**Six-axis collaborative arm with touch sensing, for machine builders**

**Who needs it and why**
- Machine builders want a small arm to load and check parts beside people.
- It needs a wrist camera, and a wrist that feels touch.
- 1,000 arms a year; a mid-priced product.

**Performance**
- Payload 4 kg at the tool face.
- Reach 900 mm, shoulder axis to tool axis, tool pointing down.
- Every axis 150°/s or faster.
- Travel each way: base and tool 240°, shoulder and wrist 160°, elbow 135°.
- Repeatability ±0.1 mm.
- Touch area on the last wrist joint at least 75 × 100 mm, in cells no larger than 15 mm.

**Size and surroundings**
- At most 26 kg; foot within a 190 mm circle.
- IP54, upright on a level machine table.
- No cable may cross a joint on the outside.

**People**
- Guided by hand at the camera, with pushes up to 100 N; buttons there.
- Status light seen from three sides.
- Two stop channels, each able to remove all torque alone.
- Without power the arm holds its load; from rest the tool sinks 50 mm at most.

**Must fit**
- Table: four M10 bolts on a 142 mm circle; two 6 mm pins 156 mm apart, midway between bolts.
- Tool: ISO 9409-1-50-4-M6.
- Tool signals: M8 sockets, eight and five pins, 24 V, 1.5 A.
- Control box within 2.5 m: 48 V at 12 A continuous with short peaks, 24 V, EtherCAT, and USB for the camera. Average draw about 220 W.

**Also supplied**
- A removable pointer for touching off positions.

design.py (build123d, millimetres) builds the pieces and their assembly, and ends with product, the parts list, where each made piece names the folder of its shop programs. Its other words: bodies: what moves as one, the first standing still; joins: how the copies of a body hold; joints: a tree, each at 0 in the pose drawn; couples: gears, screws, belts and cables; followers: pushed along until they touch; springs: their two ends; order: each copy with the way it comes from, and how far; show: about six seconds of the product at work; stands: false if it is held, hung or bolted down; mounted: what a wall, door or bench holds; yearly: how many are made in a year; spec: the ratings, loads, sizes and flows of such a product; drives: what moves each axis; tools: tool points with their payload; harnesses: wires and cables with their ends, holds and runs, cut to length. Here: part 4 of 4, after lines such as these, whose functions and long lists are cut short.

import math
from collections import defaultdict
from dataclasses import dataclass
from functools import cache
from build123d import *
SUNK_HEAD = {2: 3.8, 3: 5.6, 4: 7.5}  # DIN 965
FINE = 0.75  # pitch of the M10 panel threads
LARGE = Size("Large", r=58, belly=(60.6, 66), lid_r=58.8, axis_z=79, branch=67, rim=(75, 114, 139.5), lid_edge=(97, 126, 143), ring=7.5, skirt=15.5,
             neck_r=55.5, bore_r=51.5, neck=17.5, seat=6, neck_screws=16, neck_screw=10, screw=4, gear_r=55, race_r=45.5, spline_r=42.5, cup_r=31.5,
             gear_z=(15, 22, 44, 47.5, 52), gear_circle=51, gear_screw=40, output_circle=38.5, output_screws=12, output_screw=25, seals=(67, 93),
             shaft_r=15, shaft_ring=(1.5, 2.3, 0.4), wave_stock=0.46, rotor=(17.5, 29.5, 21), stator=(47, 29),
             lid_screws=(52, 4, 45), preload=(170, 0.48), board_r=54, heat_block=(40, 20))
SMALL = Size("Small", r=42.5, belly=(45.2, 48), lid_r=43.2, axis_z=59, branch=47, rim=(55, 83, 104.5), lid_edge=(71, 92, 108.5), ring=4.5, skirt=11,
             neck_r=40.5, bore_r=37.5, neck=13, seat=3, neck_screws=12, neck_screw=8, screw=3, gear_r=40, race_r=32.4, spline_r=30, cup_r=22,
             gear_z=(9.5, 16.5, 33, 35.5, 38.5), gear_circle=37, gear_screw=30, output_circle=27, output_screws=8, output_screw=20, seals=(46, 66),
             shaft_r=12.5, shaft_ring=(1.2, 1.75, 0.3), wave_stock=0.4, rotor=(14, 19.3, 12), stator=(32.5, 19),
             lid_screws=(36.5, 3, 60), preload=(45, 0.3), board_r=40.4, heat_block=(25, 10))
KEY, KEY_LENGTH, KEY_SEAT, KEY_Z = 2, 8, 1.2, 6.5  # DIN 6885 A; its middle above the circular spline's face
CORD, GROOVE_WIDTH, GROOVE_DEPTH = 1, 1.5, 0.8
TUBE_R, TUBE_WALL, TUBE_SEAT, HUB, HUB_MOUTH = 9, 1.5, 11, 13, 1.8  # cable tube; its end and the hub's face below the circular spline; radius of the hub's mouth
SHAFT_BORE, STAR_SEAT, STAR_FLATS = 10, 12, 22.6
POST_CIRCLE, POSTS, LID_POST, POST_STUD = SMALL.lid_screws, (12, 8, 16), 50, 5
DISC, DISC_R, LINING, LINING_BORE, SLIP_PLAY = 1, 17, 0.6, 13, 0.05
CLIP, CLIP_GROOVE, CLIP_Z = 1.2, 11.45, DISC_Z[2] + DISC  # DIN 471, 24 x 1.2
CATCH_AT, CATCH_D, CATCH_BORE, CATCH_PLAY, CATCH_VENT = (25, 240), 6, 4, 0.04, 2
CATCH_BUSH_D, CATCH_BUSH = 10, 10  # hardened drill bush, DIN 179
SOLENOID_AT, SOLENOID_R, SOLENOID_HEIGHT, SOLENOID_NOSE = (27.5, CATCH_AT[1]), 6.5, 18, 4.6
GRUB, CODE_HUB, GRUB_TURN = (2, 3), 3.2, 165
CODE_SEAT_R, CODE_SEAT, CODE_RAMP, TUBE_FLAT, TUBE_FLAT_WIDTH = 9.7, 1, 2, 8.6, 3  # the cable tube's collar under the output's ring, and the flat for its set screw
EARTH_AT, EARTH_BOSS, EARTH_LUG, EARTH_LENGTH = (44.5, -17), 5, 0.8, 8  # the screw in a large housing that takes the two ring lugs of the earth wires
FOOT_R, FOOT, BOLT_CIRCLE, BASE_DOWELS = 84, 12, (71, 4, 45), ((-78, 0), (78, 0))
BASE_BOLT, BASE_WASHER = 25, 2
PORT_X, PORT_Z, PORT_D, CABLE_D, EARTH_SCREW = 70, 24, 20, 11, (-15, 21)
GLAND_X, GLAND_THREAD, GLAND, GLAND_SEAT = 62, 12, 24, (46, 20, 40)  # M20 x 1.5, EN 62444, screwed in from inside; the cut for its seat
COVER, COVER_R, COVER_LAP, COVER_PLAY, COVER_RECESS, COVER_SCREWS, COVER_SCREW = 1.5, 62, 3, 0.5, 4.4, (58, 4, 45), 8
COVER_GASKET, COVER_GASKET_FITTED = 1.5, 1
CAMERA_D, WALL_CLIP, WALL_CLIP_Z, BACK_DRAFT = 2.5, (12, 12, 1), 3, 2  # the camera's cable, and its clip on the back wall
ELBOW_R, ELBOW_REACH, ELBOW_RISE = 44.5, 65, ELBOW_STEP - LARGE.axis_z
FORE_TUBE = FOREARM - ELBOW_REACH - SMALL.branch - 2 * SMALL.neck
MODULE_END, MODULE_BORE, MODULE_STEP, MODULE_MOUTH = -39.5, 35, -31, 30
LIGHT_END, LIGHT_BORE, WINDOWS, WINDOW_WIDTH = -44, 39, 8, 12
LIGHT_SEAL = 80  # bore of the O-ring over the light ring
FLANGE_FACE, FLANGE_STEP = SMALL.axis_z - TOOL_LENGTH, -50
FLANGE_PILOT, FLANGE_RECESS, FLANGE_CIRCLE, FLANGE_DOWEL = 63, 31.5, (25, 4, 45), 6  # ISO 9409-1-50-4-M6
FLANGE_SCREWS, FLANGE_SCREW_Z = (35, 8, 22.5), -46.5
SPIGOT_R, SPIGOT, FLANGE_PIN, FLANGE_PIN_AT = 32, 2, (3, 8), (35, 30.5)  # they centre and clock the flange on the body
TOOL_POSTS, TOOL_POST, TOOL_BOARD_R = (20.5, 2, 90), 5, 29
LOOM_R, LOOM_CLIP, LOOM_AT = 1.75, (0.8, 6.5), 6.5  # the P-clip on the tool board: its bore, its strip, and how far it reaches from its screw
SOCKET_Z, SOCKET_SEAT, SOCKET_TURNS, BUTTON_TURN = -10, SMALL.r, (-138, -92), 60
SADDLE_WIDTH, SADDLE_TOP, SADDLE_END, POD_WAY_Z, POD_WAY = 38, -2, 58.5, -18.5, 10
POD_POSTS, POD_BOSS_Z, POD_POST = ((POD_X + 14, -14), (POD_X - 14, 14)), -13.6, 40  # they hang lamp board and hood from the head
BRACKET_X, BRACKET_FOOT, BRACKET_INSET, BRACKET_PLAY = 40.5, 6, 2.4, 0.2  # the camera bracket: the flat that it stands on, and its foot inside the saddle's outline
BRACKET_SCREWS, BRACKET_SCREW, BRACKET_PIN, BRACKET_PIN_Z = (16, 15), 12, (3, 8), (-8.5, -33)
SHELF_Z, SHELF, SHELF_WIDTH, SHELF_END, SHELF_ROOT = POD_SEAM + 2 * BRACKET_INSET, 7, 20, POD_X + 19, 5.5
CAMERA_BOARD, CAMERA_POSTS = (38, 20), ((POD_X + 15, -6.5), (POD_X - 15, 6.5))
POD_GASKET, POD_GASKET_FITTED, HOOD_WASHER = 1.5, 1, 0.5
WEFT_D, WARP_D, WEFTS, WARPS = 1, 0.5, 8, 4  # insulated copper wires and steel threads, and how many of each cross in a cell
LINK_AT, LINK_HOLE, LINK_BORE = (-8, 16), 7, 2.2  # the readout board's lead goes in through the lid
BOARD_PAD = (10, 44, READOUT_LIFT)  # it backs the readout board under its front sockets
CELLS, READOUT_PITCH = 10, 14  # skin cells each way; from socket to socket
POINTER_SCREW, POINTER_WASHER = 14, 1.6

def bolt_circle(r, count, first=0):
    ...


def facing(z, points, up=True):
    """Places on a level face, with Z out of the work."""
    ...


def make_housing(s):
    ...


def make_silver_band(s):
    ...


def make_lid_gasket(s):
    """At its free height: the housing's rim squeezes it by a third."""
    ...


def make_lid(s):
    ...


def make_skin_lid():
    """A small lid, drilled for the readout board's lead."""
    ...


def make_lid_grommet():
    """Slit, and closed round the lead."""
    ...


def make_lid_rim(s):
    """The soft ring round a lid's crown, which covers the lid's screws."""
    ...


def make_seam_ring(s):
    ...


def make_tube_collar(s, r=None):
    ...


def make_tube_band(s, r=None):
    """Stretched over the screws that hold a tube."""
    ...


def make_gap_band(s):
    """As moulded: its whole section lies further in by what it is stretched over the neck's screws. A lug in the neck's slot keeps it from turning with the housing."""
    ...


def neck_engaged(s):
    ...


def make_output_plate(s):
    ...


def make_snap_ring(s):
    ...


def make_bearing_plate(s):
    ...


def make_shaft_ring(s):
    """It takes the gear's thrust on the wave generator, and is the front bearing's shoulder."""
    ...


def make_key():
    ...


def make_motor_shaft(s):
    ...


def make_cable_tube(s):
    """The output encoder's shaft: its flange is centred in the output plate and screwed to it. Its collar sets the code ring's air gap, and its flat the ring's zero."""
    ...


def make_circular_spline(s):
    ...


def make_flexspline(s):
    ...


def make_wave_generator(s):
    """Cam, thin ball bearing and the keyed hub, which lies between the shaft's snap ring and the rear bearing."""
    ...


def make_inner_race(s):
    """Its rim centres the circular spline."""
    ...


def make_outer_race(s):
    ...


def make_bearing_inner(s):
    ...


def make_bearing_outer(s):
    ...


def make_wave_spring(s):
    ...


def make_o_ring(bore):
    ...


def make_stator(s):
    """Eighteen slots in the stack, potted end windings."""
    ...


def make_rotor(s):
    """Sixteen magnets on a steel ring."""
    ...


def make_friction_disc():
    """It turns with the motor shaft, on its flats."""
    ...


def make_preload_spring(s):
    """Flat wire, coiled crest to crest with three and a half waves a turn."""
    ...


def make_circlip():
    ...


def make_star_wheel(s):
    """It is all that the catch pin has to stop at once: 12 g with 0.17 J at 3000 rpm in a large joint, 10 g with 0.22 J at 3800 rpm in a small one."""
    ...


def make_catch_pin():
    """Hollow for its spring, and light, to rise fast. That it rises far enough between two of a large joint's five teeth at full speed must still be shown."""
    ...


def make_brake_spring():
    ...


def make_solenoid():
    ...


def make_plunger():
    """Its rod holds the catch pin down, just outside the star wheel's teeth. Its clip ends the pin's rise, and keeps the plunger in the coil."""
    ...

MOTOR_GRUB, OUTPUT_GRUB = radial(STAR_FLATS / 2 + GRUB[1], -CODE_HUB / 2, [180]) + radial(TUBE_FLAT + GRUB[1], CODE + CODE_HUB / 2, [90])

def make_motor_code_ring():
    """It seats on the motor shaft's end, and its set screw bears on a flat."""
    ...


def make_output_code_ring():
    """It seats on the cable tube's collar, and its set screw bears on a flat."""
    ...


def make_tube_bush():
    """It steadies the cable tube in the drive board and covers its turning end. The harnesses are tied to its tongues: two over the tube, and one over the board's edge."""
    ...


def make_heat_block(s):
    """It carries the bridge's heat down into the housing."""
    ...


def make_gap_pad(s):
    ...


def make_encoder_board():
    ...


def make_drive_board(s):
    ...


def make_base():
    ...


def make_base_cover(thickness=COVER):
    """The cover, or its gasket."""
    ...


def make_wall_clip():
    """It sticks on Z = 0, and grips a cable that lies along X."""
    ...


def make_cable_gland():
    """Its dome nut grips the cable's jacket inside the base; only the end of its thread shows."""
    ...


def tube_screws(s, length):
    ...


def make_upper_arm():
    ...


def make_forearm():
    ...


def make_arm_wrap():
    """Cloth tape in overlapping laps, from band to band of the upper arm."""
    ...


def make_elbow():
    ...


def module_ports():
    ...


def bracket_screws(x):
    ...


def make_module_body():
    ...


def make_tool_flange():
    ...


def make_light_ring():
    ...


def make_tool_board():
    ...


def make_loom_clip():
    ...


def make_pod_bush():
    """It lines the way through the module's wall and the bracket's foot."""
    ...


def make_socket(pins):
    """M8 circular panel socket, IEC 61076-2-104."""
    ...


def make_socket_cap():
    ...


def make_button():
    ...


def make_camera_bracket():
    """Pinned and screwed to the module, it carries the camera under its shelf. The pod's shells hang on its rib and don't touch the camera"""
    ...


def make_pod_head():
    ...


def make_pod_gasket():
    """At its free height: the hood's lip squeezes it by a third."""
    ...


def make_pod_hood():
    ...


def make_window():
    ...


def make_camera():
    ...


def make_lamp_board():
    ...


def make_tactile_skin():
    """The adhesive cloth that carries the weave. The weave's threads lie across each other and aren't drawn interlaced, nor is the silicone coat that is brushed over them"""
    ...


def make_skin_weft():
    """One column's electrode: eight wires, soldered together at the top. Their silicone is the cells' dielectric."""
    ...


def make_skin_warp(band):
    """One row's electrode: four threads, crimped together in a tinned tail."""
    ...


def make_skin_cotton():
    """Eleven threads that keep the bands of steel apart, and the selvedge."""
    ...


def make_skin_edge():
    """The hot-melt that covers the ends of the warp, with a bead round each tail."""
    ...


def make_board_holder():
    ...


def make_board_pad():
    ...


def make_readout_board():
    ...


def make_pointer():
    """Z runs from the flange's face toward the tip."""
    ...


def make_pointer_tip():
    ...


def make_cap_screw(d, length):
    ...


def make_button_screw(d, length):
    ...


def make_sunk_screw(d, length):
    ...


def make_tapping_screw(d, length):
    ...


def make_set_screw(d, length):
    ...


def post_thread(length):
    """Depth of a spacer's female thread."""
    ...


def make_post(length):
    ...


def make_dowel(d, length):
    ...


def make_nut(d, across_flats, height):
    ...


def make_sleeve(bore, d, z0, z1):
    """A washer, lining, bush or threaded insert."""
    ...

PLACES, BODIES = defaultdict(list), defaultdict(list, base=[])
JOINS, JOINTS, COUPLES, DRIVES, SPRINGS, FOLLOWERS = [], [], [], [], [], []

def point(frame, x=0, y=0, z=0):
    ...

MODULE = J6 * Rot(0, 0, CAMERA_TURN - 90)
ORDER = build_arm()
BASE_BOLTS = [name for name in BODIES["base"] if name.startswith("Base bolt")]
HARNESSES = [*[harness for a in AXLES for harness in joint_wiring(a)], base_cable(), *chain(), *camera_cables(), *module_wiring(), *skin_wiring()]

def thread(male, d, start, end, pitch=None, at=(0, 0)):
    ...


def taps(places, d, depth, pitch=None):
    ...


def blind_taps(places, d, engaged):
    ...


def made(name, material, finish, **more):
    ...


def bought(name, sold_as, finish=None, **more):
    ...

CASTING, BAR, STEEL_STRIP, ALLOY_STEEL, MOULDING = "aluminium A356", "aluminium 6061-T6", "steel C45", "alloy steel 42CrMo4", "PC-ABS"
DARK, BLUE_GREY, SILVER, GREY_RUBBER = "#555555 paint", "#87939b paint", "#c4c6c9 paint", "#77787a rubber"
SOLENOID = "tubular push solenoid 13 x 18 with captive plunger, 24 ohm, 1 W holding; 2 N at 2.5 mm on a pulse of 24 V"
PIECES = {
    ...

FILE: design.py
    **made("Forearm", CASTING, DARK, threads=taps(tube_screws(SMALL, FORE_TUBE), SMALL.screw, neck_engaged(SMALL))),
    **made("Elbow", CASTING, BLUE_GREY), **made("Elbow tube collar", BAR, BLUE_GREY), **made("Elbow tube band", "rubber NBR", GREY_RUBBER),
    **made("Friction disc", STEEL_STRIP, "blackened steel"), **made("Catch pin", ALLOY_STEEL, "steel"),
    **made("Brake spring", "spring steel", "steel"), **made("Tube bush", "PA6", "grey plastic"),
    **made("Encoder board", "FR4", "green"), **made("Tool board", "FR4", "green"),
    **made("Lamp board", "FR4", "white"), **made("Readout board", "FR4", "black"),
    **made("Module body", BAR, SILVER, threads=blind_taps(facing(MODULE_END, bolt_circle(*FLANGE_SCREWS), up=False), 3, 5) + taps(module_ports(), 10, SOCKET_SEAT - MODULE_BORE, FINE)
           + taps(bracket_screws(BRACKET_X), 4, BRACKET_SCREW - BRACKET_FOOT + 0.4)),
    **made("Camera bracket", BAR, "aluminium", threads=taps(facing(SHELF_Z, CAMERA_POSTS, up=False), 3, SHELF)),
    **made("Tool flange", BAR, "aluminium", threads=taps(facing(FLANGE_FACE, bolt_circle(*FLANGE_CIRCLE), up=False), 6, LIGHT_END - FLANGE_FACE) + blind_taps(facing(LIGHT_END, bolt_circle(*TOOL_POSTS)), 3, POST_STUD)),
    **made("Light ring", "PC", "#a5f0bb plastic"), **made("Pod head", MOULDING, SILVER), **made("Pod hood", MOULDING, SILVER),
    **made("Tactile skin", "fabric", "#2b282a fabric"),
    **bought("Skin weft", f"silicone-insulated copper wire, {WEFT_D} mm over all", "#3f3b3d rubber", material="copper", grams=1.2),
    **bought("Skin cotton", f"cotton thread {WARP_D} mm", "#b8323c fabric", material="fabric", grams=0.3),
    **{f"Skin warp {k + 1}": {"bought": f"conductive stainless steel thread {WARP_D} mm", "finish": "#85817f fabric", "material": "stainless steel 316", "grams": 0.5} for k in range(CELLS)},
    **made("Board holder", "PA12", "white plastic"), **made("Pointer", "PA12", "white plastic"), **made("Pointer tip", "PA12", "#8fa0b0 plastic"),
    **bought("Skin edge", "hot-melt potting adhesive", "#c9bcc0 plastic", material="PA6", grams=3),
    **bought("Board pad", "self-adhesive foam pad {} x {} x {}, yellow".format(*BOARD_PAD), "#d9b010 rubber", material="foam", grams=0.1),
    **bought("Arm wrap", "self-adhesive cloth tape 19 mm, black", "#1e1e20 fabric", material="fabric", grams=25),
    **bought("Brake solenoid", SOLENOID, "zinc steel", grams=13, threads=[thread(True, 6, 0, -SOLENOID_NOSE, 0.5)]), **bought("Solenoid plunger", SOLENOID, "steel", grams=3),
    **bought("Solenoid nut", "ISO4035 M6x0.5"), **bought("Flange pin", "ISO2338 {}x{}".format(*FLANGE_PIN)),
    **bought("Catch bush", f"hardened drill bush DIN 179 A {CATCH_D} x {CATCH_BUSH}", "steel", material="steel", grams=3.9),
    **bought("Brake lining", f"moulded friction lining {2 * DISC_R} x {2 * LINING_BORE} x {LINING}, friction 0.4 on steel", "#6b5a45 plastic", material="bakelite", grams=0.4),
    **bought("Circlip", f"circlip DIN 471 {2 * STAR_SEAT} x {CLIP}", "blackened steel", material="spring steel", grams=1.9, flexible=True),
    **bought("Tube screw", "countersunk screw DIN 965 TX M2x5", "blackened steel", material="steel", grams=0.15, threads=[thread(True, 2, (2 - SUNK_HEAD[2]) / 2, -5)]),
    **bought("Motor code ring", "magnetic nonius encoder ring, 32 and 31 pole pairs, on a steel hub, 24 x 34.5", "blackened steel", material="steel", grams=10, threads=taps([MOTOR_GRUB], GRUB[0], STAR_FLATS / 2 + GRUB[1] - STAR_SEAT)),
    **bought("Output code ring", "magnetic nonius encoder ring, 32 and 31 pole pairs, on a steel hub, 18 x 34.5", "blackened steel", material="steel", grams=11, threads=taps([OUTPUT_GRUB], GRUB[0], TUBE_FLAT + GRUB[1] - TUBE_R)),
    **bought("Set screw", "ISO4026 M{}x{}".format(*GRUB)), **bought("Key", f"parallel key DIN 6885 A {KEY} x {KEY} x {KEY_LENGTH}", "steel", material="steel", grams=0.2),
    **bought("Lid grommet", f"slit cable grommet for a {LINK_HOLE} mm hole", "black rubber", material="rubber", grams=0.2),
    **bought("Cable gland", "cable gland M20 x 1.5, long thread, for 7 to 13 mm cable, IP68", "black plastic", material="PA6", grams=11, threads=[thread(True, PORT_D, 0, -GLAND_THREAD)]),
    **bought("Loom clip", f"nylon P-clip for a {2 * LOOM_R} mm cable, M3", "black plastic", material="PA6", grams=0.2),
    **bought("Wall clip", f"self-adhesive nylon cable clip for a {CAMERA_D} mm cable", "black plastic", material="PA6", grams=0.3),
    **bought("Pod bush", f"cable bush for a {POD_WAY} mm hole", "black rubber", material="rubber", grams=0.4),
    **bought("Analogue socket", "M8 panel socket, 5 pins, 30 V 1.5 A, with leads", "blackened steel", grams=6, threads=[thread(True, 10, 0, -9, FINE), thread(False, 8, 2, -3, 1)]),
    **bought("Digital socket", "M8 panel socket, 8 pins, 30 V 1.5 A, with leads", "chrome", grams=6, threads=[thread(True, 10, 0, -9, FINE), thread(False, 8, 2, -3, 1)]),
    **bought("Socket cap", "M8 sealing cap", "black plastic", material="PA6", grams=0.5, threads=[thread(True, 8, 0, -4, 1)]),
    **bought("Button", "sealed metal push button M10, 24 V 0.1 A, with leads", "chrome", grams=5, threads=[thread(True, 10, 0, -9, FINE)]),
    **bought("Button nut", "panel nut M10x0.75", "chrome", material="brass", grams=1, threads=[thread(False, 10, 0, 2, FINE)]),
    **bought("Camera", "USB camera module, 5 megapixels, autofocus, 5 V 1 W", "black plastic", grams=35),
    **bought("Pod gasket", f"self-adhesive closed-cell EPDM foam strip {POD_GASKET} x {POD_GASKET}", "black rubber", material="foam", grams=0.1),
    **bought("Light seal", f"ORING {LIGHT_SEAL}x{CORD}"), **bought("Sealing washer", "NYLON M3"),
    **bought("Camera window", "glass disc 30 x 1", "clear", material="glass", grams=2.5),
    **{name: entry for length in (TOOL_POST, *POSTS, POD_POST, LID_POST)
       for name, entry in bought(f"Spacer {length}", f"hexagon standoff M3 x {length}, male and female", "brass", material="brass", grams=round(0.22 * length, 1),
                                 threads=[thread(True, 3, 0, -POST_STUD), thread(False, 3, length, length - post_thread(length))]).items()},
    **bought("Insert", "INSERT M3x6"), **bought("Screw M3x5", "ISO7380 M3x5"), **bought("Screw M3x6", "ISO7380 M3x6"), **bought("Screw M3x12", "ISO4762 M3x12"),
    **bought("Earth screw", f"ISO7380 M4x{EARTH_LENGTH}", "zinc steel"), **bought("Cover screw", f"ISO7380 M3x{COVER_SCREW}"),
    **bought("Pointer washer", "ISO7089 M6"), **bought("Pointer screw", f"ISO4762 M6x{POINTER_SCREW}", "zinc steel"),
    **bought("Bracket screw", f"ISO4762 M4x{BRACKET_SCREW}"), **bought("Bracket pin", "ISO2338 {}x{}".format(*BRACKET_PIN)), **bought("Head screw", "ISO4762 M3x30"),
    **bought("Tapping screw 2.2x6.5", "TAPPING 2.2x6.5"), **bought("Holder screw", "TAPPING 2.9x16", "blackened steel"),
    **bought("Base washer", "ISO7089 M10"), **bought("Base bolt", f"ISO4762 M10x{BASE_BOLT}", "zinc steel")}


def copies(piece, shape):
    return [place * shape for place in PLACES[piece]]


if __name__ == "__main__":
    assembly = Compound(children=[
        *copies("Large housing", make_housing(LARGE)),  # Large housing
        *copies("Large lid", make_lid(LARGE)),  # Large lid
        *copies("Large silver band", make_silver_band(LARGE)),  # Large silver band
        *copies("Large lid gasket", make_lid_gasket(LARGE)),  # Large lid gasket
        *copies("Large lid rim", make_lid_rim(LARGE)),  # Large lid rim
        *copies("Large seam ring", make_seam_ring(LARGE)),  # Large seam ring
        *copies("Large tube collar", make_tube_collar(LARGE)),  # Large tube collar
        *copies("Large gap band", make_gap_band(LARGE)),  # Large gap band
        *copies("Large tube band", make_tube_band(LARGE)),  # Large tube band
        *copies("Large output plate", make_output_plate(LARGE)),  # Large output plate
        *copies("Large bearing plate", make_bearing_plate(LARGE)),  # Large bearing plate
        *copies("Large motor shaft", make_motor_shaft(LARGE)),  # Large motor shaft
        *copies("Large cable tube", make_cable_tube(LARGE)),  # Large cable tube
        *copies("Large stator", make_stator(LARGE)),  # Large stator
        *copies("Large rotor", make_rotor(LARGE)),  # Large rotor
        *copies("Large circular spline", make_circular_spline(LARGE)),  # Large circular spline
        *copies("Large flexspline", make_flexspline(LARGE)),  # Large flexspline
        *copies("Large wave generator", make_wave_generator(LARGE)),  # Large wave generator
        *copies("Large outer race", make_outer_race(LARGE)),  # Large outer race
        *copies("Large inner race", make_inner_race(LARGE)),  # Large inner race
        *copies("Large wave spring", make_wave_spring(LARGE)),  # Large wave spring
        *copies("Large snap ring", make_snap_ring(LARGE)),  # Large snap ring
        *copies("Large shaft ring", make_shaft_ring(LARGE)),  # Large shaft ring
        *copies("Large preload spring", make_preload_spring(LARGE)),  # Large preload spring
        *copies("Large heat block", make_heat_block(LARGE)),  # Large heat block
        *copies("Large gap pad", make_gap_pad(LARGE)),  # Large gap pad
        *copies("Large drive board", make_drive_board(LARGE)),  # Large drive board
        *copies("Large bearing inner ring", make_bearing_inner(LARGE)),  # Large bearing inner ring
        *copies("Large bearing outer ring", make_bearing_outer(LARGE)),  # Large bearing outer ring
        *copies("Large front seal", make_o_ring(LARGE.seals[0])),  # Large front seal
        *copies("Large rear seal", make_o_ring(LARGE.seals[1])),  # Large rear seal
        *copies("Large gear screw", make_cap_screw(LARGE.screw, LARGE.gear_screw)),  # Large gear screw
        *copies("Large output screw", make_cap_screw(LARGE.screw, LARGE.output_screw)),  # Large output screw
        *copies("Large neck screw", make_sunk_screw(LARGE.screw, LARGE.neck_screw)),  # Large neck screw
        *copies("Large neck pin", make_dowel(*LARGE.pin)),  # Large neck pin
        *copies("Small housing", make_housing(SMALL)),  # Small housing
        *copies("Small lid", make_lid(SMALL)),  # Small lid
        *copies("Small silver band", make_silver_band(SMALL)),  # Small silver band

        *copies("Small lid gasket", make_lid_gasket(SMALL)),  # Small lid gasket
        *copies("Small lid rim", make_lid_rim(SMALL)),  # Small lid rim
        *copies("Small seam ring", make_seam_ring(SMALL)),  # Small seam ring
        *copies("Small tube collar", make_tube_collar(SMALL)),  # Small tube collar
        *copies("Small gap band", make_gap_band(SMALL)),  # Small gap band
        *copies("Small tube band", make_tube_band(SMALL)),  # Small tube band
        *copies("Small output plate", make_output_plate(SMALL)),  # Small output plate
        *copies("Small bearing plate", make_bearing_plate(SMALL)),  # Small bearing plate
        *copies("Small motor shaft", make_motor_shaft(SMALL)),  # Small motor shaft
        *copies("Small cable tube", make_cable_tube(SMALL)),  # Small cable tube
        *copies("Small stator", make_stator(SMALL)),  # Small stator
        *copies("Small rotor", make_rotor(SMALL)),  # Small rotor
        *copies("Small circular spline", make_circular_spline(SMALL)),  # Small circular spline
        *copies("Small flexspline", make_flexspline(SMALL)),  # Small flexspline
        *copies("Small wave generator", make_wave_generator(SMALL)),  # Small wave generator
        *copies("Small outer race", make_outer_race(SMALL)),  # Small outer race
        *copies("Small inner race", make_inner_race(SMALL)),  # Small inner race
        *copies("Small wave spring", make_wave_spring(SMALL)),  # Small wave spring
        *copies("Small snap ring", make_snap_ring(SMALL)),  # Small snap ring
        *copies("Small shaft ring", make_shaft_ring(SMALL)),  # Small shaft ring
        *copies("Small preload spring", make_preload_spring(SMALL)),  # Small preload spring
        *copies("Small heat block", make_heat_block(SMALL)),  # Small heat block
        *copies("Small gap pad", make_gap_pad(SMALL)),  # Small gap pad
        *copies("Small drive board", make_drive_board(SMALL)),  # Small drive board
        *copies("Small bearing inner ring", make_bearing_inner(SMALL)),  # Small bearing inner ring
        *copies("Small bearing outer ring", make_bearing_outer(SMALL)),  # Small bearing outer ring
        *copies("Small front seal", make_o_ring(SMALL.seals[0])),  # Small front seal
        *copies("Small rear seal", make_o_ring(SMALL.seals[1])),  # Small rear seal
        *copies("Small gear screw", make_cap_screw(SMALL.screw, SMALL.gear_screw)),  # Small gear screw
        *copies("Small output screw", make_cap_screw(SMALL.screw, SMALL.output_screw)),  # Small output screw
        *copies("Small neck screw", make_sunk_screw(SMALL.screw, SMALL.neck_screw)),  # Small neck screw
        *copies("Small neck pin", make_dowel(*SMALL.pin)),  # Small neck pin
        *copies("Base", make_base()),  # Base
        *copies("Base cover", make_base_cover()),  # Base cover
        *copies("Cover gasket", make_base_cover(COVER_GASKET)),  # Cover gasket
        *copies("Cable gland", make_cable_gland()),  # Cable gland
        *copies("Wall clip", make_wall_clip()),  # Wall clip
        *copies("Upper arm", make_upper_arm()),  # Upper arm
        *copies("Arm wrap", make_arm_wrap()),  # Arm wrap
        *copies("Elbow", make_elbow()),  # Elbow
        *copies("Forearm", make_forearm()),  # Forearm
        *copies("Friction disc", make_friction_disc()),  # Friction disc
        *copies("Large star wheel", make_star_wheel(LARGE)),  # Large star wheel
        *copies("Small star wheel", make_star_wheel(SMALL)),  # Small star wheel
        *copies("Brake spring", make_brake_spring()),  # Brake spring
        *copies("Motor code ring", make_motor_code_ring()),  # Motor code ring
        *copies("Output code ring", make_output_code_ring()),  # Output code ring
        *copies("Tube bush", make_tube_bush()),  # Tube bush
        *copies("Key", make_key()),  # Key
        *copies("Encoder board", make_encoder_board()),  # Encoder board
        *copies("Module body", make_module_body()),  # Module body
        *copies("Tool flange", make_tool_flange()),  # Tool flange
        *copies("Light ring", make_light_ring()),  # Light ring
        *copies("Tool board", make_tool_board()),  # Tool board
        *copies("Socket cap", make_socket_cap()),  # Socket cap
        *copies("Pod bush", make_pod_bush()),  # Pod bush
        *copies("Button", make_button()),  # Button
        *copies("Camera bracket", make_camera_bracket()),  # Camera bracket
        *copies("Pod head", make_pod_head()),  # Pod head
        *copies("Pod hood", make_pod_hood()),  # Pod hood
        *copies("Pod gasket", make_pod_gasket()),  # Pod gasket
        *copies("Camera", make_camera()),  # Camera
        *copies("Lamp board", make_lamp_board()),  # Lamp board
        *copies("Tactile skin", make_tactile_skin()),  # Tactile skin
        *copies("Skin weft", make_skin_weft()),  # Skin weft
        *copies("Skin warp 1", make_skin_warp(0)),  # Skin warp 1
        *copies("Skin warp 2", make_skin_warp(1)),  # Skin warp 2
        *copies("Skin warp 3", make_skin_warp(2)),  # Skin warp 3
        *copies("Skin warp 4", make_skin_warp(3)),  # Skin warp 4
        *copies("Skin warp 5", make_skin_warp(4)),  # Skin warp 5
        *copies("Skin warp 6", make_skin_warp(5)),  # Skin warp 6
        *copies("Skin warp 7", make_skin_warp(6)),  # Skin warp 7
        *copies("Skin warp 8", make_skin_warp(7)),  # Skin warp 8
        *copies("Skin warp 9", make_skin_warp(8)),  # Skin warp 9
        *copies("Skin warp 10", make_skin_warp(9)),  # Skin warp 10
        *copies("Skin cotton", make_skin_cotton()),  # Skin cotton
        *copies("Skin lid", make_skin_lid()),  # Skin lid
        *copies("Lid grommet", make_lid_grommet()),  # Lid grommet
        *copies("Skin edge", make_skin_edge()),  # Skin edge
        *copies("Board holder", make_board_holder()),  # Board holder
        *copies("Board pad", make_board_pad()),  # Board pad
        *copies("Readout board", make_readout_board()),  # Readout board
        *copies("Pointer", make_pointer()),  # Pointer
        *copies("Pointer tip", make_pointer_tip()),  # Pointer tip
        *copies("Elbow tube collar", make_tube_collar(SMALL, ELBOW_R)),  # Elbow tube collar
        *copies("Elbow tube band", make_tube_band(SMALL, ELBOW_R)),  # Elbow tube band
        *copies("Brake solenoid", make_solenoid()),  # Brake solenoid
        *copies("Solenoid plunger", make_plunger()),  # Solenoid plunger
        *copies("Solenoid nut", make_nut(6, 10, 3)),  # Solenoid nut
        *copies("Catch pin", make_catch_pin()),  # Catch pin
        *copies("Catch bush", make_sleeve(CATCH_D, CATCH_BUSH_D, 0, CATCH_BUSH)),  # Catch bush
        *copies("Brake lining", make_sleeve(2 * LINING_BORE, 2 * DISC_R, 0, LINING)),  # Brake lining
        *copies("Circlip", make_circlip()),  # Circlip
        *copies("Flange pin", make_dowel(*FLANGE_PIN)),  # Flange pin
        *copies("Analogue socket", make_socket(5)),  # Analogue socket
        *copies("Digital socket", make_socket(8)),  # Digital socket
        *copies("Button nut", make_nut(10, 12, 2)),  # Button nut
        *copies("Camera window", make_window()),  # Camera window
        *copies("Spacer 5", make_post(TOOL_POST)),  # Spacer 5
        *copies("Spacer 12", make_post(POSTS[0])),  # Spacer 12
        *copies("Spacer 16", make_post(POSTS[2])),  # Spacer 16
        *copies("Loom clip", make_loom_clip()),  # Loom clip
        *copies("Spacer 8", make_post(POSTS[1])),  # Spacer 8
        *copies("Spacer 40", make_post(POD_POST)),  # Spacer 40
        *copies("Spacer 50", make_post(LID_POST)),  # Spacer 50
        *copies("Set screw", make_set_screw(*GRUB)),  # Set screw
        *copies("Light seal", make_o_ring(LIGHT_SEAL)),  # Light seal
        *copies("Sealing washer", make_sleeve(3.2, 7, 0, HOOD_WASHER)),  # Sealing washer
        *copies("Insert", make_sleeve(3, 4, -6, 0)),  # Insert
        *copies("Screw M3x5", make_button_screw(3, 5)),  # Screw M3x5
        *copies("Screw M3x6", make_button_screw(3, 6)),  # Screw M3x6
        *copies("Screw M3x12", make_cap_screw(3, 12)),  # Screw M3x12
        *copies("Earth screw", make_button_screw(4, EARTH_LENGTH)),  # Earth screw
        *copies("Cover screw", make_button_screw(3, COVER_SCREW)),  # Cover screw
        *copies("Tube screw", make_sunk_screw(2, 5)),  # Tube screw
        *copies("Holder screw", make_tapping_screw(2.9, 16)),  # Holder screw
        *copies("Pointer washer", make_sleeve(6.4, 12, 0, POINTER_WASHER)),  # Pointer washer
        *copies("Pointer screw", make_cap_screw(6, POINTER_SCREW)),  # Pointer screw
        *copies("Bracket screw", make_cap_screw(4, BRACKET_SCREW)),  # Bracket screw
        *copies("Bracket pin", make_dowel(*BRACKET_PIN)),  # Bracket pin
        *copies("Head screw", make_cap_screw(3, 30)),  # Head screw
        *copies("Tapping screw 2.2x6.5", make_tapping_screw(2.2, 6.5)),  # Tapping screw 2.2x6.5
        *copies("Base washer", make_sleeve(10.5, 20, 0, BASE_WASHER)),  # Base washer
        *copies("Base bolt", make_cap_screw(10, BASE_BOLT)),  # Base bolt
    ])

product = {
    "name": "Collaborative arm with tactile skin",
    "yearly": 1000,
    "pieces": PIECES,
    "bodies": dict(BODIES),
    "joins": JOINS,
    "joints": JOINTS,
    "couples": COUPLES,
    "followers": FOLLOWERS,
    "springs": SPRINGS,
    "drives": DRIVES,
    "tools": [{"on": "Tool flange-1", "at": point(MODULE, z=FLANGE_FACE), "payload_kg": 4}],
    "harnesses": HARNESSES,
    "order": ORDER,
    "stands": False,
    "mounted": ["Base-1", *BASE_BOLTS],
    "show": [{"light": True, "seconds": 0.4},
             {"move": {"J2": 13, "J3": 4, "J4": 17}, "seconds": 1},
             {"move": {"J1": 40, "J2": -10, "J3": -25, "J4": -35, "J6": -120}, "seconds": 1.2},
             {"move": {"J1": 70, "J5": -80, "J6": -280}, "seconds": 1.3},
             {"move": {"J1": 85, "J2": 25, "J3": -16, "J4": 9, "J5": 0}, "seconds": 1.2},
             {"move": {"J1": 0, "J2": 0, "J3": 0, "J4": 0, "J6": 0}, "seconds": 1.6}],
    "spec": {"grams": 22750,
             "volts": 48, "watts": 220, "ip": 54, "mates": [["Tool flange-1", "PCD 50"], ["Base-1", f"PCD {2 * BOLT_CIRCLE[0]}"]]},
}
